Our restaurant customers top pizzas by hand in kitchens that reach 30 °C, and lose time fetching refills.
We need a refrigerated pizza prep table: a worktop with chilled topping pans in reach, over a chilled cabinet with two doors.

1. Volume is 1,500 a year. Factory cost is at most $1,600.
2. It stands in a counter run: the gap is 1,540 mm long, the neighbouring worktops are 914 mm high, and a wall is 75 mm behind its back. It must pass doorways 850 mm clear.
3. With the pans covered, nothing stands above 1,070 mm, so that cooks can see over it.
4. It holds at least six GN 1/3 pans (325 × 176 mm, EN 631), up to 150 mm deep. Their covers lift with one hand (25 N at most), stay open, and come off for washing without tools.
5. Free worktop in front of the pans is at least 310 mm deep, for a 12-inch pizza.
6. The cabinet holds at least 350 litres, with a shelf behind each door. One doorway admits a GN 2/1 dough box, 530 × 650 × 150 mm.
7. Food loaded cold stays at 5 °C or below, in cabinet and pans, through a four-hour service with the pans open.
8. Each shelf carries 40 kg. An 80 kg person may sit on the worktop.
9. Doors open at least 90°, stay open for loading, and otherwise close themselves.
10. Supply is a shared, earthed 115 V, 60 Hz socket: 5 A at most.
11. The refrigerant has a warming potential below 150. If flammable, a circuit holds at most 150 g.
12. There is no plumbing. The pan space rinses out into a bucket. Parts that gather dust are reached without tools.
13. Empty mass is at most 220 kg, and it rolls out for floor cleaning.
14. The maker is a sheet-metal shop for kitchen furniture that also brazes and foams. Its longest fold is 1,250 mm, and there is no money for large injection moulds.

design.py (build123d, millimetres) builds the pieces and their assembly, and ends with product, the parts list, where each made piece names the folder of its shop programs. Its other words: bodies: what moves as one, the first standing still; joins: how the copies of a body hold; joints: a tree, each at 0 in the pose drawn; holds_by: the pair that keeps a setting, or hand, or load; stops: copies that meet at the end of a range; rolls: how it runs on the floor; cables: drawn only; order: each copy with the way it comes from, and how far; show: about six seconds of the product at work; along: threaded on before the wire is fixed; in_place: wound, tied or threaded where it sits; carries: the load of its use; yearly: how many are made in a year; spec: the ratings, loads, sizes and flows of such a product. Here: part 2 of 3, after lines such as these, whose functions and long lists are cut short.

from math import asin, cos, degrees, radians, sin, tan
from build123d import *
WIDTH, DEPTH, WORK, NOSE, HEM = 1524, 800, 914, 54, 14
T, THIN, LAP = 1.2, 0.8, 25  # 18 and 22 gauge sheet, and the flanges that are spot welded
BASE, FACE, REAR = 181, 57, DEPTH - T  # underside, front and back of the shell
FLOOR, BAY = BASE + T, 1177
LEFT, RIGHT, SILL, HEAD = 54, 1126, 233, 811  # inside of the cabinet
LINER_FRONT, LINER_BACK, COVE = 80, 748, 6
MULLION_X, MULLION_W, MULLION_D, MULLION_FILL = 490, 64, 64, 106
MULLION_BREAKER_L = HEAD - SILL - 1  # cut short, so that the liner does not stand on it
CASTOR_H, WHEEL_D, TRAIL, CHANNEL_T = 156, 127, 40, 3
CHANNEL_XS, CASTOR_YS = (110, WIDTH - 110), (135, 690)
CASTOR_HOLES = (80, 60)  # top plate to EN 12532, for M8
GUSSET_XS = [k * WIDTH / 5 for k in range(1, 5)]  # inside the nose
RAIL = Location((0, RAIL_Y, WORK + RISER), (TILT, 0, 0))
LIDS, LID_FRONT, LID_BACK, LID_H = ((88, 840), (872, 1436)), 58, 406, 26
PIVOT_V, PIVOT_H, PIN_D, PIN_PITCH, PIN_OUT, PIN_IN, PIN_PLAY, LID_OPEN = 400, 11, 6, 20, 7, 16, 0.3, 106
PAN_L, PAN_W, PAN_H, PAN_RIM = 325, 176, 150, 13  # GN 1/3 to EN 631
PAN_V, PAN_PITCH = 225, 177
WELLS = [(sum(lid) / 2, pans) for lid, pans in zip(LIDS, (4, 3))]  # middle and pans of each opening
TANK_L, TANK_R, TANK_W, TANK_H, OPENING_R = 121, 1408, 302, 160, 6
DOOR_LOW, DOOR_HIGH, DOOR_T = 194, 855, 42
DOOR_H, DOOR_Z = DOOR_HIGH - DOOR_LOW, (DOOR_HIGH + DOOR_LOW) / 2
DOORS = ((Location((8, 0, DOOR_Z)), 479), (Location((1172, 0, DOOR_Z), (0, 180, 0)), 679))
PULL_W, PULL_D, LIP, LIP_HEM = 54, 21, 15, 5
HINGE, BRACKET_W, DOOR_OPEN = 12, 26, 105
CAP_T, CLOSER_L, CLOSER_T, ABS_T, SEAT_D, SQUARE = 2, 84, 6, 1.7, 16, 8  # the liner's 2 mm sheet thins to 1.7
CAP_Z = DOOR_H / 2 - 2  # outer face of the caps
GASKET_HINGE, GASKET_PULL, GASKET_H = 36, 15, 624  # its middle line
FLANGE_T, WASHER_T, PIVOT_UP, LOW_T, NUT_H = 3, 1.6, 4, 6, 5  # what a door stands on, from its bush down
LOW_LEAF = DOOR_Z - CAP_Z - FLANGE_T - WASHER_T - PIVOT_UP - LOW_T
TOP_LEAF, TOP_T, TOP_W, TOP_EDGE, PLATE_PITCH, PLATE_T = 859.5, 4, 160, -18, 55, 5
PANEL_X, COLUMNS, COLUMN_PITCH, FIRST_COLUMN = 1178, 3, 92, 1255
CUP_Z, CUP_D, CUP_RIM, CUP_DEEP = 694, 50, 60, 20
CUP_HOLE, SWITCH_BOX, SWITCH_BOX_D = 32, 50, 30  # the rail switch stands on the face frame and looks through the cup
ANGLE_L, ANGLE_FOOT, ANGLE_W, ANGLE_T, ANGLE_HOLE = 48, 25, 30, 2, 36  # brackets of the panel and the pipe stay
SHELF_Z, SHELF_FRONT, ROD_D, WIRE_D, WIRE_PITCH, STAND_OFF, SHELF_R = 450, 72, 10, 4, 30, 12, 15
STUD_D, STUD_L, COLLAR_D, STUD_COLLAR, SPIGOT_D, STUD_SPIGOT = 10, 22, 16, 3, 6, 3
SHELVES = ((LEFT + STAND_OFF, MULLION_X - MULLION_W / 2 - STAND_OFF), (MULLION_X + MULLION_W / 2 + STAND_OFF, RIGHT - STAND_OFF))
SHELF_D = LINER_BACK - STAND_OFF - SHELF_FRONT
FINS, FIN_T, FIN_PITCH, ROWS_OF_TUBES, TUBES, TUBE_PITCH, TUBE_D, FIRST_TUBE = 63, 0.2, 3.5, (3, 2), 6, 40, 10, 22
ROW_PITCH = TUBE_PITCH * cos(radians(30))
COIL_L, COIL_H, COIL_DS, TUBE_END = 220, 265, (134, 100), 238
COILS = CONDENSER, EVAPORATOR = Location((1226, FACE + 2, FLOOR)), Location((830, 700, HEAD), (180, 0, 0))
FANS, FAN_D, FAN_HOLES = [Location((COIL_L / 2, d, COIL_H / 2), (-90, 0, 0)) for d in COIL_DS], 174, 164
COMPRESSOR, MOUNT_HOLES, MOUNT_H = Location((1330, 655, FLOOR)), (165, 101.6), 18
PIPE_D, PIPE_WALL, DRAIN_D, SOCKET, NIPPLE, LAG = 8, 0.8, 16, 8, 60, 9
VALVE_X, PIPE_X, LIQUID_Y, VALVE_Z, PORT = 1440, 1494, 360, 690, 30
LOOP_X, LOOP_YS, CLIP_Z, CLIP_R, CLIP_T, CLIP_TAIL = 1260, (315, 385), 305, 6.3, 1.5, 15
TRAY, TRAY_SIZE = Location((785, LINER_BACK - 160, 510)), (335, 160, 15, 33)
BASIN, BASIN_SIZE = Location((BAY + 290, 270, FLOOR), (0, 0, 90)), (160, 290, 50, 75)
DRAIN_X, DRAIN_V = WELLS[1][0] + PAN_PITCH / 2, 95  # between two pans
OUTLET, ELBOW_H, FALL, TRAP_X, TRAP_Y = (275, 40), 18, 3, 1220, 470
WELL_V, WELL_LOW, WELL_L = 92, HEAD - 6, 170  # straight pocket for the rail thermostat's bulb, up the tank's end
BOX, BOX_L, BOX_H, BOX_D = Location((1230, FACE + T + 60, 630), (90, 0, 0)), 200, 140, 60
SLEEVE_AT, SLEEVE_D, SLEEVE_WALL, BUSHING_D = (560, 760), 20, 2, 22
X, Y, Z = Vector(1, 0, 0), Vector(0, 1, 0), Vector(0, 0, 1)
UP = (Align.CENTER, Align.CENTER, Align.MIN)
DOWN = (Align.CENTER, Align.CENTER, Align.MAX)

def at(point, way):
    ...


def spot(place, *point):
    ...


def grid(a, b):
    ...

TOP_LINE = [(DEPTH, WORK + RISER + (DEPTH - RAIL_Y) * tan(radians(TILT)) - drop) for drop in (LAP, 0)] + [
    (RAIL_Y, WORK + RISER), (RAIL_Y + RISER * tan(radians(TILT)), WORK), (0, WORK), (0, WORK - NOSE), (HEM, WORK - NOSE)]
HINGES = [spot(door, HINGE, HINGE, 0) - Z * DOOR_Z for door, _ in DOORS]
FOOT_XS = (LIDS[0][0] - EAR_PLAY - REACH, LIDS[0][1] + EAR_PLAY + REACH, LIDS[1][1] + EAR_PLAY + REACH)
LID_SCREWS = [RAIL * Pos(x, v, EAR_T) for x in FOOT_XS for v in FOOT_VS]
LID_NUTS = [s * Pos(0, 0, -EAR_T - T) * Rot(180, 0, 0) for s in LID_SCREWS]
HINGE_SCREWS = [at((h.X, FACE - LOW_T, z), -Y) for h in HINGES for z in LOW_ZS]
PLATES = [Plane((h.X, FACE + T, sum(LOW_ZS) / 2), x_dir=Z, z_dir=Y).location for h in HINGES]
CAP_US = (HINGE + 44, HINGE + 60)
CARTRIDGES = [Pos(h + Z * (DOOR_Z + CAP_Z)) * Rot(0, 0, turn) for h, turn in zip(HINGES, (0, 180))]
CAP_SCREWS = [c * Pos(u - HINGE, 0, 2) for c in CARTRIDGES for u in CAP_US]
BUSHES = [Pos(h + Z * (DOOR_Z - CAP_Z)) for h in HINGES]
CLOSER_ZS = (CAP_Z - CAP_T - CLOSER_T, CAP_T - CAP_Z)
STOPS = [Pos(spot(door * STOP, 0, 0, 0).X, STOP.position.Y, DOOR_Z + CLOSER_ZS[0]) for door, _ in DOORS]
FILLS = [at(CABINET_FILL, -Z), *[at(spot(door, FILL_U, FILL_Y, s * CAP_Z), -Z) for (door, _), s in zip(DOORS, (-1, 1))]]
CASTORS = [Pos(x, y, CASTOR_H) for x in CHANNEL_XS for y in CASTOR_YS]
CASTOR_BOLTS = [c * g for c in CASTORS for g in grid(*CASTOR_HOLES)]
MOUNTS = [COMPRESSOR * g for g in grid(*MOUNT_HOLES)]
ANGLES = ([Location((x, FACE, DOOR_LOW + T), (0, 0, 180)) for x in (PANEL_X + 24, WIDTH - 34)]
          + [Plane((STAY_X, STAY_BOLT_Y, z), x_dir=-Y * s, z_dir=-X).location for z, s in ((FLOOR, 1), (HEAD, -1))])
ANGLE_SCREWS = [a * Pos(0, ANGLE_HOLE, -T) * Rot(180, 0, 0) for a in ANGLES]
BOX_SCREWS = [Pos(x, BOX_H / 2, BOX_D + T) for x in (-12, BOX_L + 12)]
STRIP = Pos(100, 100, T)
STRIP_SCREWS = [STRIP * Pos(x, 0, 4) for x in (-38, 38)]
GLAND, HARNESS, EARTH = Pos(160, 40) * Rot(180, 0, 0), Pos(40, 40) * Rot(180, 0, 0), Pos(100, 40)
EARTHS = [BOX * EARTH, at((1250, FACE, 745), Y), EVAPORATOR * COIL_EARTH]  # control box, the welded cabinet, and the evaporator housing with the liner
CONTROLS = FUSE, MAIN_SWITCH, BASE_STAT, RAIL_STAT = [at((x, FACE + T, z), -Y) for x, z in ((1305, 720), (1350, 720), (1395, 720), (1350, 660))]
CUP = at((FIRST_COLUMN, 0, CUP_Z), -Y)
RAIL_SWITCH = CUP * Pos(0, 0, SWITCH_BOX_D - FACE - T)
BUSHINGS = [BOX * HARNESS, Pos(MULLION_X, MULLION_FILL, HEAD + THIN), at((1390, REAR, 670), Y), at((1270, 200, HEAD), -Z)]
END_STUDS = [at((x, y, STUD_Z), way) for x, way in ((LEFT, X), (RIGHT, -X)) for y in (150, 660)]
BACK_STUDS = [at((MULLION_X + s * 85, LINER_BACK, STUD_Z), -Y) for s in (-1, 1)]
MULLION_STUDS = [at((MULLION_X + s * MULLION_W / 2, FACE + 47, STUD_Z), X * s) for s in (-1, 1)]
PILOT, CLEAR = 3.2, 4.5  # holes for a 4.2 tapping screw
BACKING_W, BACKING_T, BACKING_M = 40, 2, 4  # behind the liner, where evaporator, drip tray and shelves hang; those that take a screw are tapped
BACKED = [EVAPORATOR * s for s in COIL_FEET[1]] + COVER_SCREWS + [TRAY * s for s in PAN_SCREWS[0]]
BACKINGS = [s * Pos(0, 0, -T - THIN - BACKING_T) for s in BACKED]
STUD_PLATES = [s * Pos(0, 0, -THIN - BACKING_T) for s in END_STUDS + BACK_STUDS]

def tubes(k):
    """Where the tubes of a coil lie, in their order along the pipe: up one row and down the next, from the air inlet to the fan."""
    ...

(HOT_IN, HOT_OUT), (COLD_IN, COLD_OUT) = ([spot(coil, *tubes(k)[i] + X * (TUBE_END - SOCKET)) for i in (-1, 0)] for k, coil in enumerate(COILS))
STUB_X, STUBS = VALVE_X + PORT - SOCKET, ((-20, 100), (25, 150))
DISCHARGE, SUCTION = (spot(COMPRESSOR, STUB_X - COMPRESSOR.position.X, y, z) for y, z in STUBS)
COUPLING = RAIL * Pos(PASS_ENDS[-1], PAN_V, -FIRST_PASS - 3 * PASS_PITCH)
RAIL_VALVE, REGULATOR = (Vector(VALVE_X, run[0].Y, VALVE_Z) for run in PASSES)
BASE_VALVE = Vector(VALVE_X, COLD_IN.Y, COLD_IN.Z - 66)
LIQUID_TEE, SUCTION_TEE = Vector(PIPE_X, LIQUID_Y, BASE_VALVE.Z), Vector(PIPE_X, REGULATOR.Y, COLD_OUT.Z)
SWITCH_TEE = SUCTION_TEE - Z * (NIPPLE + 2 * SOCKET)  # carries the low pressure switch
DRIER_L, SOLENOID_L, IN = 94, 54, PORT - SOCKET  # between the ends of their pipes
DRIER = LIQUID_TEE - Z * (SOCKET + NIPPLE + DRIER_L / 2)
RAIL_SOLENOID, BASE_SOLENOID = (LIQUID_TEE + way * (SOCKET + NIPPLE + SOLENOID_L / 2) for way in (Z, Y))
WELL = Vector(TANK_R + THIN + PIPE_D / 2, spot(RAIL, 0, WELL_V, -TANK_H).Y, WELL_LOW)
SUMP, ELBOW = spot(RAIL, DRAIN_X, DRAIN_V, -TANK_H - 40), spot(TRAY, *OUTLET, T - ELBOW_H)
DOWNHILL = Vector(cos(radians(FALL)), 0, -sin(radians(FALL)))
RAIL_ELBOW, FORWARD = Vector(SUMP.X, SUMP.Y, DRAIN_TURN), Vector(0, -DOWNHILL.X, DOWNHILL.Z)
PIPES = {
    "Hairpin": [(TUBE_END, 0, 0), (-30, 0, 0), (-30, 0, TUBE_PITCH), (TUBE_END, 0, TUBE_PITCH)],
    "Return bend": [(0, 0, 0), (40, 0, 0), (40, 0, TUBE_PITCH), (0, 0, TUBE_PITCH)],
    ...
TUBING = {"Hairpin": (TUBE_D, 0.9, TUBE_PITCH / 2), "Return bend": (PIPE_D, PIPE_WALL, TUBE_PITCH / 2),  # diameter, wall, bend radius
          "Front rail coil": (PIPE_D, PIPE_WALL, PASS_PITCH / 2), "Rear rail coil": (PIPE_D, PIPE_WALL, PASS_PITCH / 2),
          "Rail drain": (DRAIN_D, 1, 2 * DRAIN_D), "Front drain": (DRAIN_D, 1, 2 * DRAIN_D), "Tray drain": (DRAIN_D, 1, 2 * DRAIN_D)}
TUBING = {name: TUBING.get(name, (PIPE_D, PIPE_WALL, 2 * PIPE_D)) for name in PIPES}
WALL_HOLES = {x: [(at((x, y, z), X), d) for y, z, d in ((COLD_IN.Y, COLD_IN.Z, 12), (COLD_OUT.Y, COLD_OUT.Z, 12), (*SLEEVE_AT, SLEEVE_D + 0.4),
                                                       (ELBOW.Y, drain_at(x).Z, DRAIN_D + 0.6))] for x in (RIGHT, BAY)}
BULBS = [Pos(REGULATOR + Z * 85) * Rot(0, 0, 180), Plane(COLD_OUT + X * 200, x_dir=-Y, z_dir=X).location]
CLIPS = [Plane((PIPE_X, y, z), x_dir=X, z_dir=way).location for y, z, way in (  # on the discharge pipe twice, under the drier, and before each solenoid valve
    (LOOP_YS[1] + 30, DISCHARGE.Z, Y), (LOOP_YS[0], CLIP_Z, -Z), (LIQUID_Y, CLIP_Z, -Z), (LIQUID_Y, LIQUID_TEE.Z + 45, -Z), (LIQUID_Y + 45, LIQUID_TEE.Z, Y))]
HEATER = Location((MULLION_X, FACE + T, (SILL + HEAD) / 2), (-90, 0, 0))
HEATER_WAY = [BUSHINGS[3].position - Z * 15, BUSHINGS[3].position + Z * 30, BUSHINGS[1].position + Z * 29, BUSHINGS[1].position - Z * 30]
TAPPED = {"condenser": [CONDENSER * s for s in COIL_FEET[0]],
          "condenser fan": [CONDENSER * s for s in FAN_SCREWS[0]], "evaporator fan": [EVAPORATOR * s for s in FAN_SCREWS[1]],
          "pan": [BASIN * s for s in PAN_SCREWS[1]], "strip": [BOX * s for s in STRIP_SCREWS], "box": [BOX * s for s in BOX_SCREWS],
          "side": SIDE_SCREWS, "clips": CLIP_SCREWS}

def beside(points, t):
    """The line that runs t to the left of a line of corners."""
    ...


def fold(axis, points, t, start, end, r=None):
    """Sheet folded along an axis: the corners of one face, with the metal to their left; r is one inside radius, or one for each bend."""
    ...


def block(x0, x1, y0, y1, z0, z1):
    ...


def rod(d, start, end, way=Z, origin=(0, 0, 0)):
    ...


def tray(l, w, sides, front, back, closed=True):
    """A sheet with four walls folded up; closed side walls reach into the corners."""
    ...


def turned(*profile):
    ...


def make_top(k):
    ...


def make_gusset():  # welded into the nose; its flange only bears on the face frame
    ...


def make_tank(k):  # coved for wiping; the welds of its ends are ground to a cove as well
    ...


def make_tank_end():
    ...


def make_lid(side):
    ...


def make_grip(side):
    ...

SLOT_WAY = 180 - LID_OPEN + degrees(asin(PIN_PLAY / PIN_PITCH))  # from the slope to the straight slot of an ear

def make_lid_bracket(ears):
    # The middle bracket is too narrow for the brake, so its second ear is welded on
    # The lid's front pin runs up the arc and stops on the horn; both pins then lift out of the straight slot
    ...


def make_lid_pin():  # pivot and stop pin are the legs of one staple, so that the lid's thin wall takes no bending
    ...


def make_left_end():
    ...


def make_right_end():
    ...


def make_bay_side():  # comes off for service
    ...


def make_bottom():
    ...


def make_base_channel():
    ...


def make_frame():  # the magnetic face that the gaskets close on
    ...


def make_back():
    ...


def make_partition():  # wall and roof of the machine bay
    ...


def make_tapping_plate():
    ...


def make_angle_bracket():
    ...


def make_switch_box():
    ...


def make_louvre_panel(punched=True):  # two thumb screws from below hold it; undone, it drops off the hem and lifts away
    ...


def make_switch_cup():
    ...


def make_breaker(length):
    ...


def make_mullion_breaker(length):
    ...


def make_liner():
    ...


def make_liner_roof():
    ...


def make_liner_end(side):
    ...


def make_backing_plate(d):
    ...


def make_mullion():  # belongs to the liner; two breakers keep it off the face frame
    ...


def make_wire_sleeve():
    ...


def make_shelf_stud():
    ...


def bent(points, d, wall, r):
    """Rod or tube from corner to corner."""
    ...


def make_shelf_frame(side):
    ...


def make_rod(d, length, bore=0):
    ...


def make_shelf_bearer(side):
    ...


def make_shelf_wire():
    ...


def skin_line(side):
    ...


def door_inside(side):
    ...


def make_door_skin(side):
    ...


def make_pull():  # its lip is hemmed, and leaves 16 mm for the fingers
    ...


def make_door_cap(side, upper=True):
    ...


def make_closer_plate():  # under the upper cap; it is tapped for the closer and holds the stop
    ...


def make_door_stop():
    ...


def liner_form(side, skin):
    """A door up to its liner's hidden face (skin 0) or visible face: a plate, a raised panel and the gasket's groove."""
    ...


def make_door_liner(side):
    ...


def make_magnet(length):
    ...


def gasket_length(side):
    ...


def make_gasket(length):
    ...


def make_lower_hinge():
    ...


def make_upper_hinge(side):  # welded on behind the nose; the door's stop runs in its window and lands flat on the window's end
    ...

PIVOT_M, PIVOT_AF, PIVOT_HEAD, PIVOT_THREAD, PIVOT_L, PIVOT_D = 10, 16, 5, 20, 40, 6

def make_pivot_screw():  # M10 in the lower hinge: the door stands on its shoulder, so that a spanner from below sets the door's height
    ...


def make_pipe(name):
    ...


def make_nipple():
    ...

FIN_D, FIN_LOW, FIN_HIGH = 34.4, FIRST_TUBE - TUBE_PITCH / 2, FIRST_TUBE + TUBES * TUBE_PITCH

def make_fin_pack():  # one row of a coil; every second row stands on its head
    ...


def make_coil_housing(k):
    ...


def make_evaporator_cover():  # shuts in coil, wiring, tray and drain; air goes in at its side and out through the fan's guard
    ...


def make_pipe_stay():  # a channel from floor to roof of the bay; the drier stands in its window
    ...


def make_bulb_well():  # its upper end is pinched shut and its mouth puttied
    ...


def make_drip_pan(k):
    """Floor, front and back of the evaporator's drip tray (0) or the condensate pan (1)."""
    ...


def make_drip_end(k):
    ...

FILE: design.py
def make_control_box():
    with BuildPart() as p:
        add(tray(BOX_L, BOX_H, BOX_D - 2 * T, BOX_D, BOX_D))
        add(fold("y", [(T, 20), (T, BOX_D), (-22, BOX_D)], T, 50, BOX_H - 50))
        add(fold("y", [(BOX_L + 22, BOX_D), (BOX_L - T, BOX_D), (BOX_L - T, 20)], T, 50, BOX_H - 50))
        for places, d in ((BOX_SCREWS + STRIP_SCREWS, PILOT), ([GLAND], 16.2), ([HARNESS], BUSHING_D), ([EARTH], 4)):
            with Locations(places):
                Hole(d / 2, 6)
    return p.part


# ---- Rigid polyurethane foam, injected round all that lies in it; it bonds to the skins and carries the liner
def well(grow):
    with BuildPart() as p:
        add(block(TANK_L - grow, TANK_R + grow, PAN_V - TANK_W / 2 - grow, PAN_V + TANK_W / 2 + grow, -TANK_H - grow, 9))
        fillet(p.edges().filter_by(Axis.X).group_by(Axis.Z)[0], COVE + grow)
    return RAIL * p.part


def cabinet_hull(skin=1):
    """The cabinet without its room, machine bay and well: with its skins (1), or what lies between them (0)."""
    t, thin = T * (1 - skin), THIN * (1 - skin)
    with BuildPart() as p:
        with BuildSketch(Plane.YZ.offset(t)):
            Polygon((REAR - t, BASE + t), *[Vector(min(q.X, REAR - t), q.Y) for q in beside(TOP_LINE, t)[1:4]], (FACE + t, WORK - t), (FACE + t, BASE + t), align=None)
        extrude(amount=WIDTH - 2 * t)
        add([block(LEFT - thin, RIGHT + thin, 0, LINER_BACK + thin, SILL - thin, HEAD + thin), block(BAY - t, WIDTH, 0, DEPTH, 0, HEAD + t), well(thin)], mode=Mode.SUBTRACT)
    return p.part


def make_cabinet_foam():
    sill, jamb = make_breaker(RIGHT - LEFT), make_breaker(HEAD - SILL)
    plates = ((PLATES, make_tapping_plate()), (BACKINGS, make_backing_plate(BACKING_M)), (STUD_PLATES, make_backing_plate(SPIGOT_D)))
    with BuildPart() as p:
        add(cabinet_hull(0))
        for buried in (make_top(0), make_top(1), RAIL * make_tank(0), RAIL * make_tank(1), make_frame(), make_back(), make_bottom(), make_partition(), make_liner_roof(),
                       *[b * s for b, s in zip(BREAKERS, (sill, sill, jamb, jamb))], *[place * shape for places, shape in plates for place in places],
                       *[bent(PIPES[n], TUBING[n][0] + 0.1, 0, TUBING[n][2]) for n in ("Front rail coil", "Rear rail coil", "Rail drain", "Tray drain")],
                       COUPLING * rod(PIPE_D + 3.4, -2 * SOCKET, 2 * SOCKET, Y), *[s * rod(SPIGOT_D, -STUD_SPIGOT, 0) for s in STUDS[:6]],
                       rod(PIPE_D + 0.1, 0, WELL_L, Z, WELL), bent(HEATER_WAY, 14, 0, 10), *[b * rod(BUSHING_D + 4, -6, 1.5) for b in BUSHINGS[1::2]],
                       *[s * rod(8.7, -1, 8.5) for s in LID_NUTS], *[s * rod(d, -5, 60) for s, d in WALL_HOLES[RIGHT][:3]],
                       *[s * rod(5, -17, 0) for s in HINGE_SCREWS + BACKED + TAPPED["pan"]]):
            add(buried, mode=Mode.SUBTRACT)
    return p.solids().sort_by(SortBy.VOLUME)[-1]


def make_mullion_foam():
    with BuildPart() as p:
        add(block(MULLION_X - MULLION_W / 2 + T, MULLION_X + MULLION_W / 2 - T, FACE + T, FACE + MULLION_D, SILL, HEAD))
        fillet(p.edges().filter_by(Axis.Z).group_by(Axis.Y)[-1], T)
        add([*[b * make_mullion_breaker(HEAD - SILL) for b in MULLION_BREAKERS], HEATER * make_heater(), BUSHINGS[1] * Pos(0, 0, -6) * make_rod(BUSHING_D + 1, 6, BUSHING_D - 3)], mode=Mode.SUBTRACT)
        with Locations(MULLION_STUDS):
            Hole(SPIGOT_D / 2, STUD_SPIGOT)
    return p.part


def door_hull(side):
    with BuildPart() as p:
        with BuildSketch():
            Polygon(*skin_line(side), align=None)
        extrude(amount=CAP_Z, both=True)
        add(liner_form(side, ABS_T) & block(0, WIDTH, DOOR_T, FACE, -CAP_Z, CAP_Z))
    return p.part

def make_door_foam(side):
    pockets = [CARTRIDGES[side] * rod(SEAT_D + 0.3, -121, 0), BUSHES[side] * rod(SEAT_D + 0.1, 0, 18), *[s * rod(4, -11, 0) for s in CAP_SCREWS[2 * side:2 * side + 2]]]
    closer = block(0, CLOSER_L, 0, DOOR_T - ABS_T, CLOSER_ZS[side], CLOSER_ZS[side] + CLOSER_T)
    with BuildPart() as p:
        with BuildSketch():
            add(door_inside(side))
        extrude(amount=CAP_Z - CAP_T, both=True)
        add(liner_form(side, 0) & block(0, WIDTH, DOOR_T - ABS_T, FACE, CAP_T - CAP_Z, CAP_Z - CAP_T))
        add(block(10, DOORS[side][1] - 5, PULL_D + 5, DOOR_T, -CAP_Z, CAP_Z) - liner_form(side, 0), mode=Mode.SUBTRACT)
        add(closer, mode=Mode.SUBTRACT)
        add([DOORS[side][0].inverse() * b for b in pockets], mode=Mode.SUBTRACT)
    return p.part

# ---- Bought parts, without their works
def make_screw(d, length, head, high):
    with BuildPart() as p:
        Cylinder(head / 2, high, align=UP)
        fillet(p.edges().sort_by(Axis.Z)[-1], high / 2)
        Cylinder(d / 2, length, align=DOWN)
        with Locations((0, 0, high)):
            for a, b in ((d, d / 5), (d / 5, d)):
                Box(a, b, high / 2, align=DOWN, mode=Mode.SUBTRACT)
    return p.part


def make_thumb_screw():
    return turned((0, -10), (2.5, -10), (2.5, 0), (5, 0), (5, 7.5), (10, 7.5), (10, 11.5), (0, 11.5))


def make_hexagon(d, flats, high, length=0):
    """A nut, or with a length a bolt."""
    with BuildPart() as p:
        with BuildSketch():
            RegularPolygon(flats / 2, 6, major_radius=False)
        extrude(amount=high)
        if length:
            Cylinder(d / 2, length, align=DOWN)
        else:
            Hole(d / 2)
    return p.part


def make_flange_bolt():
    with BuildPart() as p:
        add([make_hexagon(8, 13, 8.1, 16), rod(17.9, 0, 1.2)])
    return p.part


def make_weld_nut():
    with BuildPart() as p:
        add([make_hexagon(8, 14, 5.7), Pos(0, 0, -0.8) * make_rod(10.4, 0.8, 8)])
    return p.part


def make_clinch_nut(d, shank, body, high):
    return turned((d / 2, -0.9), (shank / 2, -0.9), (shank / 2, 0), (body / 2, 0), (body / 2, high), (d / 2, high))


def make_blind_nut():
    return turned((2.5, -0.9), (3.2, -0.9), (3.2, 0), (4.35, 0), (4.35, 8.5), (0, 8.5), (0, 7.5), (2.5, 7.5))


def make_drain_plug():
    return turned((0, -7), (6.5, -7), (7.3, -5), (7.3, 0), (11, 0), (11, 3), (3, 3), (3, 16), (7, 18), (7, 22), (0, 22))


def make_heater():
    with BuildPart() as p:
        Box(30, HEAD - SILL - 20, 1.5, align=UP)
    return p.part


def make_pipe_clip():
    with BuildPart() as p:
        add([rod(PIPE_D + 2 * CLIP_T, -6, 6), block(CLIP_R - CLIP_T, CLIP_R, 0, CLIP_TAIL + 6, -6, 6)])
        Hole(PIPE_D / 2)
        with Locations(at((CLIP_R, CLIP_TAIL, 0), X)):
            Hole(CLEAR / 2, 2)
    return p.part


def make_pan():
    l, w = PAN_L - 2 * PAN_RIM, PAN_W - 2 * PAN_RIM
    with BuildPart() as p:
        with BuildSketch():
            RectangleRounded(PAN_W, PAN_L, 14)
        extrude(amount=THIN)
        for wall, mode in ((0, Mode.ADD), (THIN, Mode.SUBTRACT)):
            with BuildPart(mode=mode) as bowl:
                with BuildSketch(Plane.XY.offset(THIN)):
                    RectangleRounded(w - 2 * wall, l - 2 * wall, 28 - wall)
                extrude(amount=wall - PAN_H, taper=3)
                fillet(bowl.faces().sort_by(Axis.Z)[0].edges(), 12 - wall)
    return p.part


AXLE = Pos(0, TRAIL, WHEEL_D / 2 - CASTOR_H)


def make_castor_plate():
    with BuildPart() as p:
        Box(105, 80, 4, align=DOWN)
        with Locations(grid(*CASTOR_HOLES)):
            Hole(4.5)
        Cylinder(31, 11, align=DOWN)
    return p.part


def make_castor_fork():
    with BuildPart() as p:
        add(rod(62, -18, -11))
        with BuildSketch(Plane.YZ):
            Polygon((-24, -18), (TRAIL - 10, AXLE.position.Z - 12), (TRAIL + 14, AXLE.position.Z - 12), (34, -18), align=None)
        extrude(amount=21, both=True)
        add(block(-17, 17, -50, 80, -CASTOR_H, -22), mode=Mode.SUBTRACT)
        add(AXLE * rod(12, -24, 24, X))
        add(AXLE * block(21, 24, -8, 60, -8, 8))  # side brake pedal
    return p.part


def make_castor_wheel():
    with BuildPart() as p:
        Cylinder(WHEEL_D / 2, 32, rotation=(0, 90, 0))
        fillet(p.edges().filter_by(GeomType.CIRCLE), 6)
        add(rod(12.2, -16, 16, X), mode=Mode.SUBTRACT)
    return p.part


def make_cartridge():
    with BuildPart() as p:
        with BuildSketch():
            with Locations((29, 0)):
                SlotOverall(78, 20)
        extrude(amount=2)
        Cylinder(SEAT_D / 2, 120, align=DOWN)
        Hole(4.55, 30)
        with Locations(*[(u - HINGE, 0) for u in CAP_US]):
            Hole(2.25)
    return p.part


def make_spindle():
    with BuildPart() as p:
        add([rod(9, -30, 2), block(-SQUARE / 2, SQUARE / 2, -SQUARE / 2, SQUARE / 2, 2, TOP_LEAF - DOOR_Z - CAP_Z)])
    return p.part


def make_hinge_bush():
    return turned((PIVOT_D / 2 + 0.1, -FLANGE_T), (10, -FLANGE_T), (10, 0), (SEAT_D / 2, 0), (SEAT_D / 2, 18), (PIVOT_D / 2 + 0.1, 18))


def make_fitting(ports, *body, d=PIPE_D):
    """A body with solder sockets: each port is a way and the distance to its pipe's end."""
    with BuildPart() as p:
        add([*body, Solid.make_sphere(d / 2 + 1.6, angle1=-90), *[rod(d + 3, 0, end + SOCKET, way) for way, end in ports]])
        add(Solid.make_sphere(d / 2 - 0.5, angle1=-90), mode=Mode.SUBTRACT)
        for way, end in ports:
            add([rod(d - 1.6, 0, end, way), rod(d + 0.15, end, end + SOCKET, way)], mode=Mode.SUBTRACT)
    return p.part


def make_bulb_strap():
    with BuildPart() as p:
        with BuildSketch():
            with Locations((PIPE_D / 2, 0)):
                SlotCenterToCenter(PIPE_D, PIPE_D + 1)
                SlotCenterToCenter(PIPE_D, PIPE_D, mode=Mode.SUBTRACT)
        extrude(amount=6, both=True)
    return p.part


def make_lagging(runs, fittings, warm=()):
    """Tape wound round all cold pipe in the bay, and built up to a block round each valve, tee and bulb; warm pipes only pass through."""
    rooms = [f.bounding_box() for f in fittings]
    with BuildPart() as p:
        add([*[bent(run, PIPE_D + 2 * LAG, 0, 2 * PIPE_D) for run in runs], *[Pos(b.center()) * Solid.make_box(*b.size + (2 * LAG,) * 3, Plane(b.size / -2 - (LAG,) * 3)) for b in rooms]])
        add(block(BAY + 6, WIDTH, 0, DEPTH, 0, HEAD), mode=Mode.INTERSECT)
        add([*[bent(run, PIPE_D + 0.1, 0, 2 * PIPE_D) for run in (*runs, *warm)], *[Solid.make_box(*b.size + (1, 1, 1), Plane(b.min - (0.5, 0.5, 0.5))) for b in rooms]], mode=Mode.SUBTRACT)
    return p.part


def make_pressure_switch():
    with BuildPart() as p:
        add([rod(PIPE_D, 0, 18), rod(26, 18, 48), *[rod(4, 48, 54, Z, (0, y, 0)) for y in (-6, 6)]])
        add(rod(PIPE_D - 2 * PIPE_WALL, 0, 20), mode=Mode.SUBTRACT)
    return p.part


def strand(k):
    """Where the wire of this number lies in the harness: ten round the outside, five within, one in the middle."""
    r, turn = (7, radians(36 * k)) if k < 10 else (3.5 if k < 15 else 0, radians(72 * k))
    return Vector(sin(turn), sin(turn), cos(turn)) * r


def make_sleeve_bung():
    with BuildPart() as p:
        add(rod(SLEEVE_D - 2 * SLEEVE_WALL + 1.8, 0, 15, X))
        add([rod(2.6, -5, 20, X, strand(k)) for k in (10, 11, 12, 15)], mode=Mode.SUBTRACT)
    return p.part


def make_compressor():
    reach = STUB_X - COMPRESSOR.position.X
    with BuildPart() as p:
        with BuildSketch(Plane.XY.offset(MOUNT_H - 8)):
            RectangleRounded(MOUNT_HOLES[0] + 36, MOUNT_HOLES[1] + 36, 18)
            with Locations(grid(*MOUNT_HOLES)):
                Circle(9.5, mode=Mode.SUBTRACT)
        extrude(amount=3)
        for wall, mode in ((0, Mode.ADD), (3, Mode.SUBTRACT)):
            with BuildPart(mode=mode) as shell:
                with BuildSketch(Plane.XY.offset(MOUNT_H - 6 + wall)):
                    SlotOverall(190 - 2 * wall, 140 - 2 * wall, rotation=90)
                extrude(amount=190 - 2 * wall)
                fillet(shell.faces().filter_by(Axis.Z).edges(), 40 - wall)
        add(block(-40, 40, -125, -93, 70, 140))  # relay, overload protector and capacitor
        add([rod(4, 125, 131, -Y, (x, 0, 120)) for x in (-15, 0, 15)])
        add(rod(6, 68, 110, X, (0, -20, 150)))  # charging tube, pinched and brazed shut
        for y, z in STUBS:
            add(rod(PIPE_D + 3, 60, reach + SOCKET, X, (0, y, z)))
            add([rod(PIPE_D - 1.6, 50, reach, X, (0, y, z)), rod(PIPE_D + 0.15, reach, reach + SOCKET, X, (0, y, z))], mode=Mode.SUBTRACT)
    return p.part


def make_mount():
    low = MOUNT_H - 8
    return turned((3.3, 0), (14, 0), (14, low), (9.5, low), (9.5, low + 3), (12, low + 3), (12, MOUNT_H), (3.3, MOUNT_H))


FAN_TABS = (24, 36)


def make_fan_frame():
    with BuildPart() as p:
        Box(190, 190, 3, align=UP)
        Cylinder(FAN_D / 2 + 3, 58, align=UP)
        Hole(FAN_D / 2)
        with Locations(grid(FAN_HOLES, FAN_HOLES)):
            Hole(CLEAR / 2)
        with BuildSketch(Plane.XY.offset(55)):  # finger guard
            for r in range(76, 30, -11):
                Circle(r + 1)
                Circle(r - 1, mode=Mode.SUBTRACT)
            Circle(33)
            for turn in (45, -45):
                Rectangle(FAN_D + 2, 6, rotation=turn)
        extrude(amount=3)
        add([rod(40, 20, 55), *[rod(4, FAN_D / 2 + 1, FAN_D / 2 + 9, X, (0, 0, z)) for z in FAN_TABS]])
    return p.part


def make_fan_rotor():
    with BuildPart() as p:
        add(rod(60, 12, 50))
        with PolarLocations(55, 5):
            add(Pos(0, 0, 30) * Rot(30, 0, 0) * block(-34, 26, -22, 22, -1, 1))
        add(rod(40.2, 20, 50), mode=Mode.SUBTRACT)
    return p.part


def make_control(l, w, tabs=(-9, 9)):
    """A switch, breaker or thermostat: a body with tabs behind the panel, and an M12 x 1 bush through it."""
    with BuildPart() as p:
        Box(l, w, 20, align=DOWN)
        add([rod(12, 0, 10), *[block(x - 0.4, x + 0.4, -3, 3, -28, -20) for x in tabs]])
    return p.part


STAT_TABS = (-14, 0, 14)  # supply, solenoid valve, compressor


def make_switch():
    with BuildPart() as p:
        add(make_control(30, 16))
        with Locations((0, 0, 10)):
            Sphere(4.05, mode=Mode.SUBTRACT)
    return p.part


def make_toggle():
    with BuildPart() as p:
        Sphere(4)
        Cone(1.6, 2.2, 14, align=UP)
    return p.part


def make_thermostat_knob():
    with BuildPart() as p:
        add([rod(6, 10, 14), rod(11, 14, 28)])
        add(block(-6, 6, -0.6, 0.6, 26, 28), mode=Mode.SUBTRACT)
    return p.part


def make_circuit_breaker():
    with BuildPart() as p:
        add([make_control(30, 16), rod(7, 10, 16)])
    return p.part


WAYS = (-21, -7, 7, 21)


def make_terminal_strip():
    with BuildPart() as p:
        Box(88, 22, 4, align=UP)
        Box(58, 22, 12, align=UP)
        add([rod(7, 12, 15, Z, (x, 0, 0)) for x in WAYS])
        with Locations([STRIP.inverse() * s for s in STRIP_SCREWS]):
            Hole(CLEAR / 2)
    return p.part


def make_gland():
    with BuildPart() as p:
        add([make_hexagon(16, 19, 3.5, 8), rod(15.2, 3.5, 25), rod(21.2, 5.5, 20)])
        Hole(4)
    return p.part


def make_bushing():
    r = BUSHING_D / 2
    return turned((r - 1.5, -6), (r - 0.5, -6), (r + 0.4, -T - 0.1), (r - 0.05, -T - 0.1), (r - 0.05, 0), (r + 2, 0), (r + 2, 1.5), (r - 1.5, 1.5))


PLUG = Pos(1200, 770, 0)


def make_plug():  # NEMA 5-15P
    with BuildPart() as p:
        Box(36, 26, 26, align=UP)
        fillet(p.edges().filter_by(Axis.X), 5)
        add([*[block(-34, -18, y - 0.75, y + 0.75, 15, 21.4) for y in (-6.35, 6.35)], rod(4.8, 18, 39, -X, (0, 0, 6.3))])
    return p.part


# ---- Places of the pieces that repeat
def frame_sides(place, l, h):
    """Four mitred strips round an opening: its lying sides, then its uprights."""
    return [place * Rot(0, 0, turn) * Pos(0, reach / 2) for turn, reach in ((0, h), (180, h), (90, l), (270, l))]


BREAKERS = frame_sides(Location(((LEFT + RIGHT) / 2, FACE + T, (SILL + HEAD) / 2), (-90, 0, 0)), RIGHT - LEFT, HEAD - SILL)
MULLION_BREAKERS = [HEATER * Rot(0, 0, turn) * Pos(0, T - THIN - MULLION_W / 2) for turn in (90, 270)]
GASKETS = [frame_sides(door * Location((GASKET_HINGE + gasket_length(k) / 2, DOOR_T, 0), (-90, 0, 0)), gasket_length(k), GASKET_H) for k, (door, _) in enumerate(DOORS)]
UPRIGHTS = GASKETS[0][2:] + GASKETS[1][2:]
SHELF_AT = [Pos((a + b) / 2, SHELF_FRONT, SHELF_Z) for a, b in SHELVES]
WIRE_COUNTS = [int((b - a) / WIRE_PITCH) for a, b in SHELVES]
FIN_ROWS = [coil * Location((0, (r + 0.5) * ROW_PITCH, r % 2 * (FIN_LOW + FIN_HIGH)), (r % 2 * 180, 0, 0)) for coil, rows in zip(COILS, ROWS_OF_TUBES) for r in range(rows)]
LINKS = [[coil * Plane(a, x_dir=X, z_dir=b - a).location for a, b in zip(tubes(k), tubes(k)[1:])] for k, coil in enumerate(COILS)]  # hairpins and return bends in turn
SWITCHES = (RAIL_SWITCH, MAIN_SWITCH)
TOGGLE = Location((0, 0, 10), (0, 15, 0))
STUDS = END_STUDS + BACK_STUDS + MULLION_STUDS
STATS = (BASE_STAT, RAIL_STAT)
SOLENOIDS = (Pos(RAIL_SOLENOID), Location(BASE_SOLENOID, (-90, 0, 0)))
CUT_OUT = Plane(DRIER - X * PORT, x_dir=Z, z_dir=-X).location
LOW_CUT_OUT = Plane(SWITCH_TEE - X * SOCKET, x_dir=Z, z_dir=-X).location
TEES = [Location(p, (0, 0, turn)) for p, turn in ((LIQUID_TEE, 0), (SUCTION_TEE, 180), (SWITCH_TEE, 90))]
PIVOTS = [Pos(h + Z * (LOW_LEAF + LOW_T + PIVOT_UP - PIVOT_THREAD)) for h in HINGES]
TAILS = [[p + Z * IN, Vector(p.X, p.Y, HEAD)] for p in (RAIL_VALVE, REGULATOR)]  # of the rail coils, in the bay
SUCTION_SIDE = [TAILS[1], PIPES["Rail return pipe"], PIPES["Base return pipe"], [SUCTION_TEE - Z * SOCKET, *PIPES["Suction pipe"][1:-1], SUCTION + X * SOCKET]]

if __name__ == "__main__":
    tank_end, gusset, lid_pin, tapped, stud = make_tank_end(), make_gusset(), make_lid_pin(), make_tapping_plate(), make_shelf_stud()
    backing, stud_plate, drip_ends = make_backing_plate(BACKING_M), make_backing_plate(SPIGOT_D + 0.2), [make_drip_end(k) for k in (0, 1)]
    sill, jamb, post, upright = make_breaker(RIGHT - LEFT), make_breaker(HEAD - SILL), make_mullion_breaker(MULLION_BREAKER_L), make_gasket(GASKET_H)
    pipe, bearers = {name: make_pipe(name) for name in PIPES}, [make_shelf_bearer(k) for k in (0, 1)]
    rails, magnets = [make_gasket(gasket_length(k)) for k in (0, 1)], [make_magnet(length) for length in (gasket_length(0), gasket_length(1), GASKET_H)]
    pull, closer, lower, pivot, stop = make_pull(), make_closer_plate(), make_lower_hinge(), make_pivot_screw(), make_door_stop()
    channel, wire, fins, angle, nipple, clip = make_base_channel(), make_shelf_wire(), make_fin_pack(), make_angle_bracket(), make_nipple(), make_pipe_clip()
    tapping, m5_short, m5, m4 = make_screw(4.2, 9.5, 8, 3.5), make_screw(5, 10, 9.5, 3.7), make_screw(5, 16, 9.5, 3.7), make_screw(4, 10, 8, 3.1)
    m8, m6, bush_nut, lock_nut = make_flange_bolt(), make_hexagon(6, 10, 4, 25), make_hexagon(12, 18, 6), make_hexagon(PIVOT_M, PIVOT_AF, NUT_H)
    weld_nut, blind_nut, thumb_screw = make_weld_nut(), make_blind_nut(), make_thumb_screw()
    clinch5, clinch6, thrust, fender = make_clinch_nut(5, 6.4, 8.7, 2), make_clinch_nut(6, 8.7, 11, 4), make_rod(12, WASHER_T, 6.4), make_rod(25, 1.5, 6.4)
    earth_stud, toothed, earth_nut, cover = make_rod(4, 12), make_rod(8, 0.5, 4.3), make_hexagon(4, 7, 3.2), make_rod(22, 0.3)
    castor, fork, wheel, pan = make_castor_plate(), make_castor_fork(), make_castor_wheel(), make_pan()
    cartridge, spindle, bush, thermostat, knob = make_cartridge(), make_spindle(), make_hinge_bush(), make_control(44, 34, STAT_TABS), make_thermostat_knob()
    fan, rotor, mount, switch, toggle, bushing = make_fan_frame(), make_fan_rotor(), make_mount(), make_switch(), make_toggle(), make_bushing()
    bulb, strap, collar = Pos(PIPE_D, 0, -25) * make_rod(PIPE_D, 50), make_bulb_strap(), make_rod(PIPE_D + 10, 6, PIPE_D - 1.4)
    tee = make_fitting([(Z, SOCKET), (-Z, SOCKET), (Y, SOCKET)])
    valve = make_fitting([(Z, IN), (X, IN)], block(-12, 12, -10, 10, -12, 12), rod(36, 12, 24, -X))
    regulator = make_fitting([(Z, IN), (X, IN)], rod(26, -70, 12))
    drier = make_fitting([(Z, DRIER_L / 2), (-Z, DRIER_L / 2), (-X, PORT)], rod(45, -38, 38))
    solenoid = make_fitting([(Z, SOLENOID_L / 2), (-Z, SOLENOID_L / 2)], block(-14, 6, -10, 10, -14, 14), block(-56, -14, -16, 16, -18, 18),
                            *[rod(4, 56, 62, -X, (0, y, 0)) for y in (-6, 6)])
    elbow = make_fitting([(Z, ELBOW_H - SOCKET), (DOWNHILL, IN)], d=DRAIN_D)
    cold = [Pos(REGULATOR) * regulator, *[t * tee for t in TEES[1:]], *[Compound([b * bulb, b * strap]) for b in BULBS]]
    assembly = Compound(children=[
        Location() * make_top(0),  # Top-1
        Location() * make_top(1),  # Top extension-1

        *[Pos(x, 0) * gusset for x in GUSSET_XS],  # Gusset
        RAIL * make_tank(0),  # Tank-1
        RAIL * make_tank(1),  # Tank extension-1
        RAIL * Pos(DRAIN_X, DRAIN_V, -TANK_H) * make_drain_plug(),  # Drain plug-1
        *[RAIL * Pos(x, 0, 0) * tank_end for x in (TANK_L - THIN, TANK_R)],  # Tank end
        *[RAIL * Pos(x + (k - (n - 1) / 2) * PAN_PITCH, PAN_V) * pan for x, n in WELLS for k in range(n)],  # Pan
        RAIL * Pos(LIDS[0][0], 0) * make_lid(0),  # Left lid-1
        RAIL * Pos(LIDS[1][0], 0) * make_lid(1),  # Right lid-1
        RAIL * Pos(LIDS[0][0], 0) * make_grip(0),  # Left grip-1
        RAIL * Pos(LIDS[1][0], 0) * make_grip(1),  # Right grip-1

        *[RAIL * Location((x, PIVOT_V, PIVOT_H), (0, turn, 0)) * lid_pin for lid in LIDS for x, turn in zip(lid, (0, 180))],  # Lid pin
        RAIL * Pos(FOOT_XS[0], 0) * make_lid_bracket("right"),  # Left lid bracket-1
        RAIL * Pos(FOOT_XS[1], 0) * make_lid_bracket("middle"),  # Middle lid bracket-1
        RAIL * Pos(FOOT_XS[1], 0) * make_lid_bracket("second"),  # Middle ear-1
        RAIL * Pos(FOOT_XS[2], 0) * make_lid_bracket("left"),  # Right lid bracket-1
        *[s * m5_short for s in LID_SCREWS],  # Bracket screw
        *[s * blind_nut for s in LID_NUTS],  # Bracket nut
        Location() * make_left_end(),  # Left end-1
        Location() * make_right_end(),  # Right end-1
        Location() * make_bay_side(),  # Bay side-1
        Location() * make_bottom(),  # Bottom-1
        Location() * make_frame(),  # Face frame-1
        Location() * make_back(),  # Back-1
        Location() * make_partition(),  # Partition-1
        *[p * tapped for p in PLATES],  # Tapping plate
        *[Pos(x, 0, CASTOR_H) * channel for x in CHANNEL_XS],  # Base channel
        *[c * castor for c in CASTORS],  # Castor plate
        *[c * fork for c in CASTORS],  # Castor fork
        *[c * AXLE * wheel for c in CASTORS],  # Castor wheel
        *[b * Pos(0, 0, -4) * Rot(180, 0, 0) * m8 for b in CASTOR_BOLTS],  # Castor bolt
        *[b * Pos(0, 0, CHANNEL_T) * weld_nut for b in CASTOR_BOLTS],  # Castor nut
        Location() * make_louvre_panel(),  # Louvred panel-1
        CUP * make_switch_cup(),  # Switch cup-1
        at((FIRST_COLUMN, FACE - SWITCH_BOX_D, CUP_Z), Y) * make_switch_box(),  # Switch box-1
        *[a * angle for a in ANGLES],  # Angle bracket
        *[a * Pos(0, ANGLE_HOLE, ANGLE_T) * clinch5 for a in ANGLES],  # Angle nut
        *[s * thumb_screw for s in ANGLE_SCREWS[:2]],  # Thumb screw
        *[s * m5_short for s in ANGLE_SCREWS[2:]],  # Stay screw
        Location() * make_pipe_stay(),  # Pipe stay-1
        *[c * clip for c in CLIPS],  # Pipe clip
        *[b * sill for b in BREAKERS[:2]],  # Long breaker
        *[b * jamb for b in BREAKERS[2:]],  # Short breaker
        *[b * post for b in MULLION_BREAKERS],  # Mullion breaker
        HEATER * make_heater(),  # Mullion heater-1
        Location() * make_liner(),  # Liner-1
        Location() * make_liner_roof(),  # Liner roof-1
        Location() * make_liner_end(0),  # Left liner end-1
        Location() * make_liner_end(1),  # Right liner end-1
        *[b * backing for b in BACKINGS],  # Backing plate
        *[p * stud_plate for p in STUD_PLATES],  # Stud plate
        Location() * make_mullion(),  # Mullion-1
        at((RIGHT - 5, *SLEEVE_AT), X) * make_wire_sleeve(),  # Wire sleeve-1
        Location() * make_cabinet_foam(),  # Cabinet foam-1
        Location() * make_mullion_foam(),  # Mullion foam-1
        *[f * cover for f in FILLS],  # Fill cover
        *[s * stud for s in STUDS],  # Shelf stud
        SHELF_AT[0] * make_shelf_frame(0),  # Left shelf frame-1
        SHELF_AT[1] * make_shelf_frame(1),  # Right shelf frame-1
        *[at((SHELVES[0][0] + ROD_D / 2, SHELF_FRONT + k * SHELF_D / 3, SHELF_Z), X) * bearers[0] for k in (1, 2)],  # Left shelf bearer
        *[at((SHELVES[1][0] + ROD_D / 2, SHELF_FRONT + k * SHELF_D / 3, SHELF_Z), X) * bearers[1] for k in (1, 2)],  # Right shelf bearer
        *[s * at(((k - (n - 1) / 2) * WIRE_PITCH, -ROD_D / 2, (ROD_D + WIRE_D) / 2), Y) * wire for s, n in zip(SHELF_AT, WIRE_COUNTS) for k in range(n)],  # Shelf wire
        DOORS[0][0] * make_door_skin(0),  # Left door skin-1
        DOORS[1][0] * make_door_skin(1),  # Right door skin-1
        *[door * Pos(w, 0) * pull for door, w in DOORS],  # Door pull
        DOORS[0][0] * Pos(0, 0, CAP_Z - CAP_T) * make_door_cap(0),  # Left door cap-1
        DOORS[1][0] * Pos(0, 0, -CAP_Z) * make_door_cap(1),  # Right door cap-1
        DOORS[0][0] * Pos(0, 0, -CAP_Z) * make_door_cap(0, upper=False),  # Left door base-1
        DOORS[1][0] * Pos(0, 0, CAP_Z - CAP_T) * make_door_cap(1, upper=False),  # Right door base-1
        *[door * Pos(0, 0, z) * closer for (door, _), z in zip(DOORS, CLOSER_ZS)],  # Closer plate
        DOORS[0][0] * make_door_liner(0),  # Left door liner-1
        DOORS[1][0] * make_door_liner(1),  # Right door liner-1
        DOORS[0][0] * make_door_foam(0),  # Left door foam-1
        DOORS[1][0] * make_door_foam(1),  # Right door foam-1
        *[g * rails[0] for g in GASKETS[0][:2]],  # Short gasket
        *[g * rails[1] for g in GASKETS[1][:2]],  # Long gasket
        *[g * upright for g in UPRIGHTS],  # Upright gasket
        *[g * magnets[0] for g in GASKETS[0][:2]],  # Short magnet
        *[g * magnets[1] for g in GASKETS[1][:2]],  # Long magnet
        *[g * magnets[2] for g in UPRIGHTS],  # Magnet strip
        *[Pos(h.X, 0) * lower for h in HINGES],  # Lower hinge
        Pos(HINGES[0].X, 0) * make_upper_hinge(0),  # Left upper hinge-1
        Pos(HINGES[1].X, 0) * make_upper_hinge(1),  # Right upper hinge-1
        *[s * stop for s in STOPS],  # Door stop
        *[s * m5 for s in HINGE_SCREWS],  # Hinge screw
        *[c * cartridge for c in CARTRIDGES],  # Closer cartridge
        *[c * spindle for c in CARTRIDGES],  # Closer spindle
        *[s * m4 for s in CAP_SCREWS],  # Closer screw
        *[b * bush for b in BUSHES],  # Hinge bush
        *[p * Pos(0, 0, PIVOT_THREAD) * thrust for p in PIVOTS],  # Thrust washer
        *[Pos(h + Z * (LOW_LEAF - NUT_H)) * lock_nut for h in HINGES],  # Pivot nut
        *[p * pivot for p in PIVOTS],  # Pivot screw
        CONDENSER * make_coil_housing(0),  # Coil housing-1
        EVAPORATOR * make_coil_housing(1),  # Evaporator housing-1
        *[row * fins for row in FIN_ROWS[:3]],  # Fin pack
        *[row * fins for row in FIN_ROWS[3:]],  # Evaporator fin pack
        Location() * make_evaporator_cover(),  # Evaporator cover-1
        *[link * pipe["Hairpin"] for links in LINKS for link in links[::2]],  # Hairpin
        *[link * Pos(TUBE_END - SOCKET, 0) * pipe["Return bend"] for links in LINKS for link in links[1::2]],  # Return bend
        *[c * f * fan for c, f in zip(COILS, FANS)],  # Fan
        *[c * f * rotor for c, f in zip(COILS, FANS)],  # Fan rotor
        COMPRESSOR * make_compressor(),  # Compressor-1
        *[m * mount for m in MOUNTS],  # Compressor mount
        *[m * Pos(0, 0, MOUNT_H) * fender for m in MOUNTS],  # Mount washer
        *[m * Pos(0, 0, MOUNT_H + 1.5) * m6 for m in MOUNTS],  # Mount bolt
        *[m * Pos(0, 0, -T) * Rot(180, 0, 0) * clinch6 for m in MOUNTS],  # Mount nut
        Location() * pipe["Front rail coil"],  # Front rail coil-1
        Location() * pipe["Rear rail coil"],  # Rear rail coil-1
        COUPLING * make_fitting([(Y, SOCKET), (-Y, SOCKET)]),  # Coupling-1
        Location() * pipe["Discharge pipe"],  # Discharge pipe-1
        Location() * pipe["Liquid pipe"],  # Liquid pipe-1
        Location() * pipe["Rail feed pipe"],  # Rail feed pipe-1
        Location() * pipe["Base feed pipe"],  # Base feed pipe-1
        Location() * pipe["Evaporator pipe"],  # Evaporator pipe-1
        Location() * pipe["Rail return pipe"],  # Rail return pipe-1
        Location() * pipe["Base return pipe"],  # Base return pipe-1
        Location() * pipe["Suction pipe"],  # Suction pipe-1
        Pos(WELL) * make_bulb_well(),  # Bulb well-1
        Location() * pipe["Rail drain"],  # Rail drain-1
        Pos(RAIL_ELBOW) * Rot(0, 0, -90) * elbow,  # Rail elbow-1
        Location() * pipe["Front drain"],  # Front drain-1
        Location() * pipe["Tray drain"],  # Tray drain-1
        *[at(p + way * SOCKET, way) * nipple for p, way in ((LIQUID_TEE, -Z), (LIQUID_TEE, Z), (LIQUID_TEE, Y), (SUCTION_TEE, -Z))],  # Nipple
        *[t * tee for t in TEES],  # Tee
        *[Pos(p) * valve for p in (RAIL_VALVE, BASE_VALVE)],  # Expansion valve
        *[b * bulb for b in BULBS],  # Sensing bulb
        *[b * strap for b in BULBS],  # Bulb strap
        Location() * make_lagging(SUCTION_SIDE, cold, [[SWITCH_TEE, SWITCH_TEE - X * PORT]]),  # Pipe lagging-1
        Location() * make_lagging(TAILS[:1], [Pos(RAIL_VALVE) * valve], [PIPES["Rail feed pipe"]]),  # Rail valve lagging-1
        Location() * make_lagging([PIPES["Evaporator pipe"]], [Pos(BASE_VALVE) * valve], [PIPES["Base feed pipe"]]),  # Base valve lagging-1
        *[at((BAY, p.Y, p.Z), X) * collar for p in (COLD_IN, COLD_OUT)],  # Pipe collar
        Pos(RIGHT - 5, *SLEEVE_AT) * make_sleeve_bung(),  # Sleeve bung-1
        Pos(REGULATOR) * regulator,  # Pressure regulator-1
        Pos(DRIER) * drier,  # Filter drier-1
        *[s * solenoid for s in SOLENOIDS],  # Solenoid valve
        CUT_OUT * make_pressure_switch(),  # Pressure switch-1
        LOW_CUT_OUT * make_pressure_switch(),  # Low pressure switch-1
        Pos(ELBOW) * elbow,  # Drain elbow-1
        TRAY * make_drip_pan(0),  # Drip tray-1
        *[TRAY * Pos(x, 0) * drip_ends[0] for x in (0, TRAY_SIZE[0] - T)],  # Drip tray end
        BASIN * make_drip_pan(1),  # Condensate pan-1
        *[BASIN * Pos(x, 0) * drip_ends[1] for x in (0, BASIN_SIZE[0] - T)],  # Condensate pan end
        BOX * make_control_box(),  # Control box-1
        BOX * STRIP * make_terminal_strip(),  # Terminal strip-1
        BOX * GLAND * make_gland(),  # Cord gland-1
        BOX * GLAND * Pos(0, 0, -T - 5) * make_hexagon(16, 22, 5),  # Gland nut-1
        *[e * earth_stud for e in EARTHS],  # Earth stud
        *[e * Pos(0, 0, T) * toothed for e in EARTHS],  # Lock washer
        *[e * Pos(0, 0, T + 0.5) * earth_nut for e in EARTHS],  # Earth nut

        *[b * bushing for b in BUSHINGS],  # Snap bushing
        *[s * switch for s in SWITCHES],  # Switch
        *[s * TOGGLE * toggle for s in SWITCHES],  # Toggle
        BASE_STAT * thermostat,  # Thermostat-1
        BASE_STAT * knob,  # Thermostat knob-1
        RAIL_STAT * thermostat,  # Rail thermostat-1
        RAIL_STAT * knob,  # Rail thermostat knob-1
        FUSE * make_circuit_breaker(),  # Circuit breaker-1
        *[s * Pos(0, 0, T) * bush_nut for s in [RAIL_SWITCH, *CONTROLS]],  # Bush nut
        PLUG * make_plug(),  # Plug-1
        *[s * m4 for s in BACKED],  # Liner screw

        *[s * tapping for places in TAPPED.values() for s in places],  # Tapping screw
    ])


def n(name, last, first=1):
    return [f"{name}-{k}" for k in range(first, last + 1)]


def join(how, piece, *others):
    return [[piece, other, how] for other in others]


def put(copies, way=None, travel=40):
    copies = [copies] if isinstance(copies, str) else copies
    if isinstance(way, list):
        return {"put": copies, "path": way}
    return {"put": copies} if way is None else {"put": copies, "from": way, "travel": travel}


def group(name, steps, way, travel=40):
    return [{"group": name, "steps": steps}, put("@" + name, way, travel)]


def pour(copy):
    return {"put": [copy], "in_place": "poured"}


def cable(colour, *points, d=2.5):
    p = [Vector(q) for q in points]
    return {"d": d, "finish": colour, "through": [["cabinet", b, ((b - a).normalized() + (c - b).normalized()).normalized()]
                                                  for a, b, c in zip([2 * p[0] - p[1]] + p, p, p[1:] + [2 * p[-1] - p[-2]])]}


def made(material, finish, *names, **more):
    return {name: {"folder": name.lower().replace(" ", "_"), "material": material, "finish": finish, **more} for name in names}


def bought(what, finish, material, *names, **more):
    return {name: {"bought": what, "finish": finish, "material": material, **more} for name in names}


def thread(male, d, pitch, start, end, y=0):
    return [{"male": male, "d": d, "pitch": pitch, "from": [0, y, start], "to": [0, y, end]}]


SLOPE, UPHILL = RAIL.z_axis.direction, RAIL.y_axis.direction  # square to the rail, and along it
SIDES = list(enumerate(("Left", "Right")))
WIRES = [n("Shelf wire", WIRE_COUNTS[0]), n("Shelf wire", sum(WIRE_COUNTS), WIRE_COUNTS[0] + 1)]
LYING = [n("Short gasket", 2), n("Long gasket", 2)]
STANDING = [n("Upright gasket", 2), n("Upright gasket", 4, 3)]
MAGNETS = [n("Magnet strip", 2) + n("Short magnet", 2), n("Magnet strip", 4, 3) + n("Long magnet", 2)]
HAIRPINS, BENDS = [n("Hairpin", 9), n("Hairpin", 15, 10)], [n("Return bend", 8), n("Return bend", 13, 9)]
THROUGH = [[copy for pair in zip(hairpins, bends + [None]) for copy in pair][-2::-1] for hairpins, bends in zip(HAIRPINS, BENDS)]
CIRCUIT = [  # the way of the refrigerant: each piece is brazed to the next
    ["Compressor-1", "Discharge pipe-1", *THROUGH[0], "Liquid pipe-1", "Filter drier-1", "Nipple-1", "Tee-1"], ["Filter drier-1", "Pressure switch-1"],
    ["Tee-1", "Nipple-2", "Solenoid valve-1", "Rail feed pipe-1", "Expansion valve-1", "Front rail coil-1", "Coupling-1", "Rear rail coil-1",
     "Pressure regulator-1", "Rail return pipe-1", "Tee-2"],
    ["Tee-1", "Nipple-3", "Solenoid valve-2", "Base feed pipe-1", "Expansion valve-2", "Evaporator pipe-1", *THROUGH[1], "Base return pipe-1", "Tee-2"],
    ["Tee-2", "Nipple-4", "Tee-3", "Suction pipe-1", "Compressor-1"], ["Tee-3", "Low pressure switch-1"]]
FIN_PACKS, LAGGING = [n("Fin pack", 3), n("Evaporator fin pack", 2)], ["Pipe lagging-1", "Rail valve lagging-1", "Base valve lagging-1"]
THERMOSTATS, KNOBS = ["Thermostat-1", "Rail thermostat-1"], ["Thermostat knob-1", "Rail thermostat knob-1"]
USES = [use for use, places in TAPPED.items() for _ in places]
SCREWS = {use: [f"Tapping screw-{k}" for k, other in enumerate(USES, 1) if other == use] for use in TAPPED}


def coil_steps(k, housing, screws):
    air = COILS[k].y_axis.direction
    return [put(housing), *[put("Earth stud-3", -air)] * k, *[put(row, -air, 110) for row in FIN_PACKS[k][::-1]], put(HAIRPINS[k], -X, 250), put(BENDS[k], X),
            put([f"Fan-{k + 1}", f"Fan rotor-{k + 1}"], air), put(screws, air, 80)]


def angle_steps(k, way):
    return group(f"angle {k}", [put(f"Angle bracket-{k}"), put(f"Angle nut-{k}", ANGLES[k - 1].z_axis.direction)], way)


def door_steps(k, side):
    seal = [put(STANDING[k]), put(MAGNETS[k][:2], Z, 650),
            *[step for strip, magnet in zip(LYING[k], MAGNETS[k][2:]) for step in group(f"{strip} filled", [put(strip), put(magnet, X, 650)], Y)]]
    return [put(f"{side} door skin-1"), put(f"Door pull-{k + 1}", Z, 670), put(f"{side} door base-1", -Z),
            *group(f"{side} cap", [put(f"{side} door cap-1"), put(f"Closer plate-{k + 1}", -Z), put(f"Door stop-{k + 1}", Z)], Z),
            put(f"Hinge bush-{k + 1}", -Z), put(f"{side} door liner-1", Y), pour(f"{side} door foam-1"), put(f"Fill cover-{k + 2}", -Z),
            put([f"Closer cartridge-{k + 1}", f"Closer spindle-{k + 1}"], Z, 130), put(n("Closer screw", 2 * k + 2, 2 * k + 1), Z),
            *group(f"{side} seal", seal, Y)]


def lid_steps(k, side):
    """A lid is built aside, let down its slots at the open angle, and swung shut."""
    return [{"group": f"{side} lid", "steps": [put(f"{side} lid-1"), put(f"{side} grip-1", -UPHILL), put(f"Lid pin-{2 * k + 1}", X, 10), put(f"Lid pin-{2 * k + 2}", -X, 10)]},
            {**put(f"@{side} lid", UPHILL.rotate(Axis.X, SLOT_WAY), 70), "turn": {"at": spot(RAIL, 0, PIVOT_V, PIVOT_H), "axis": -X, "angle": LID_OPEN}}]
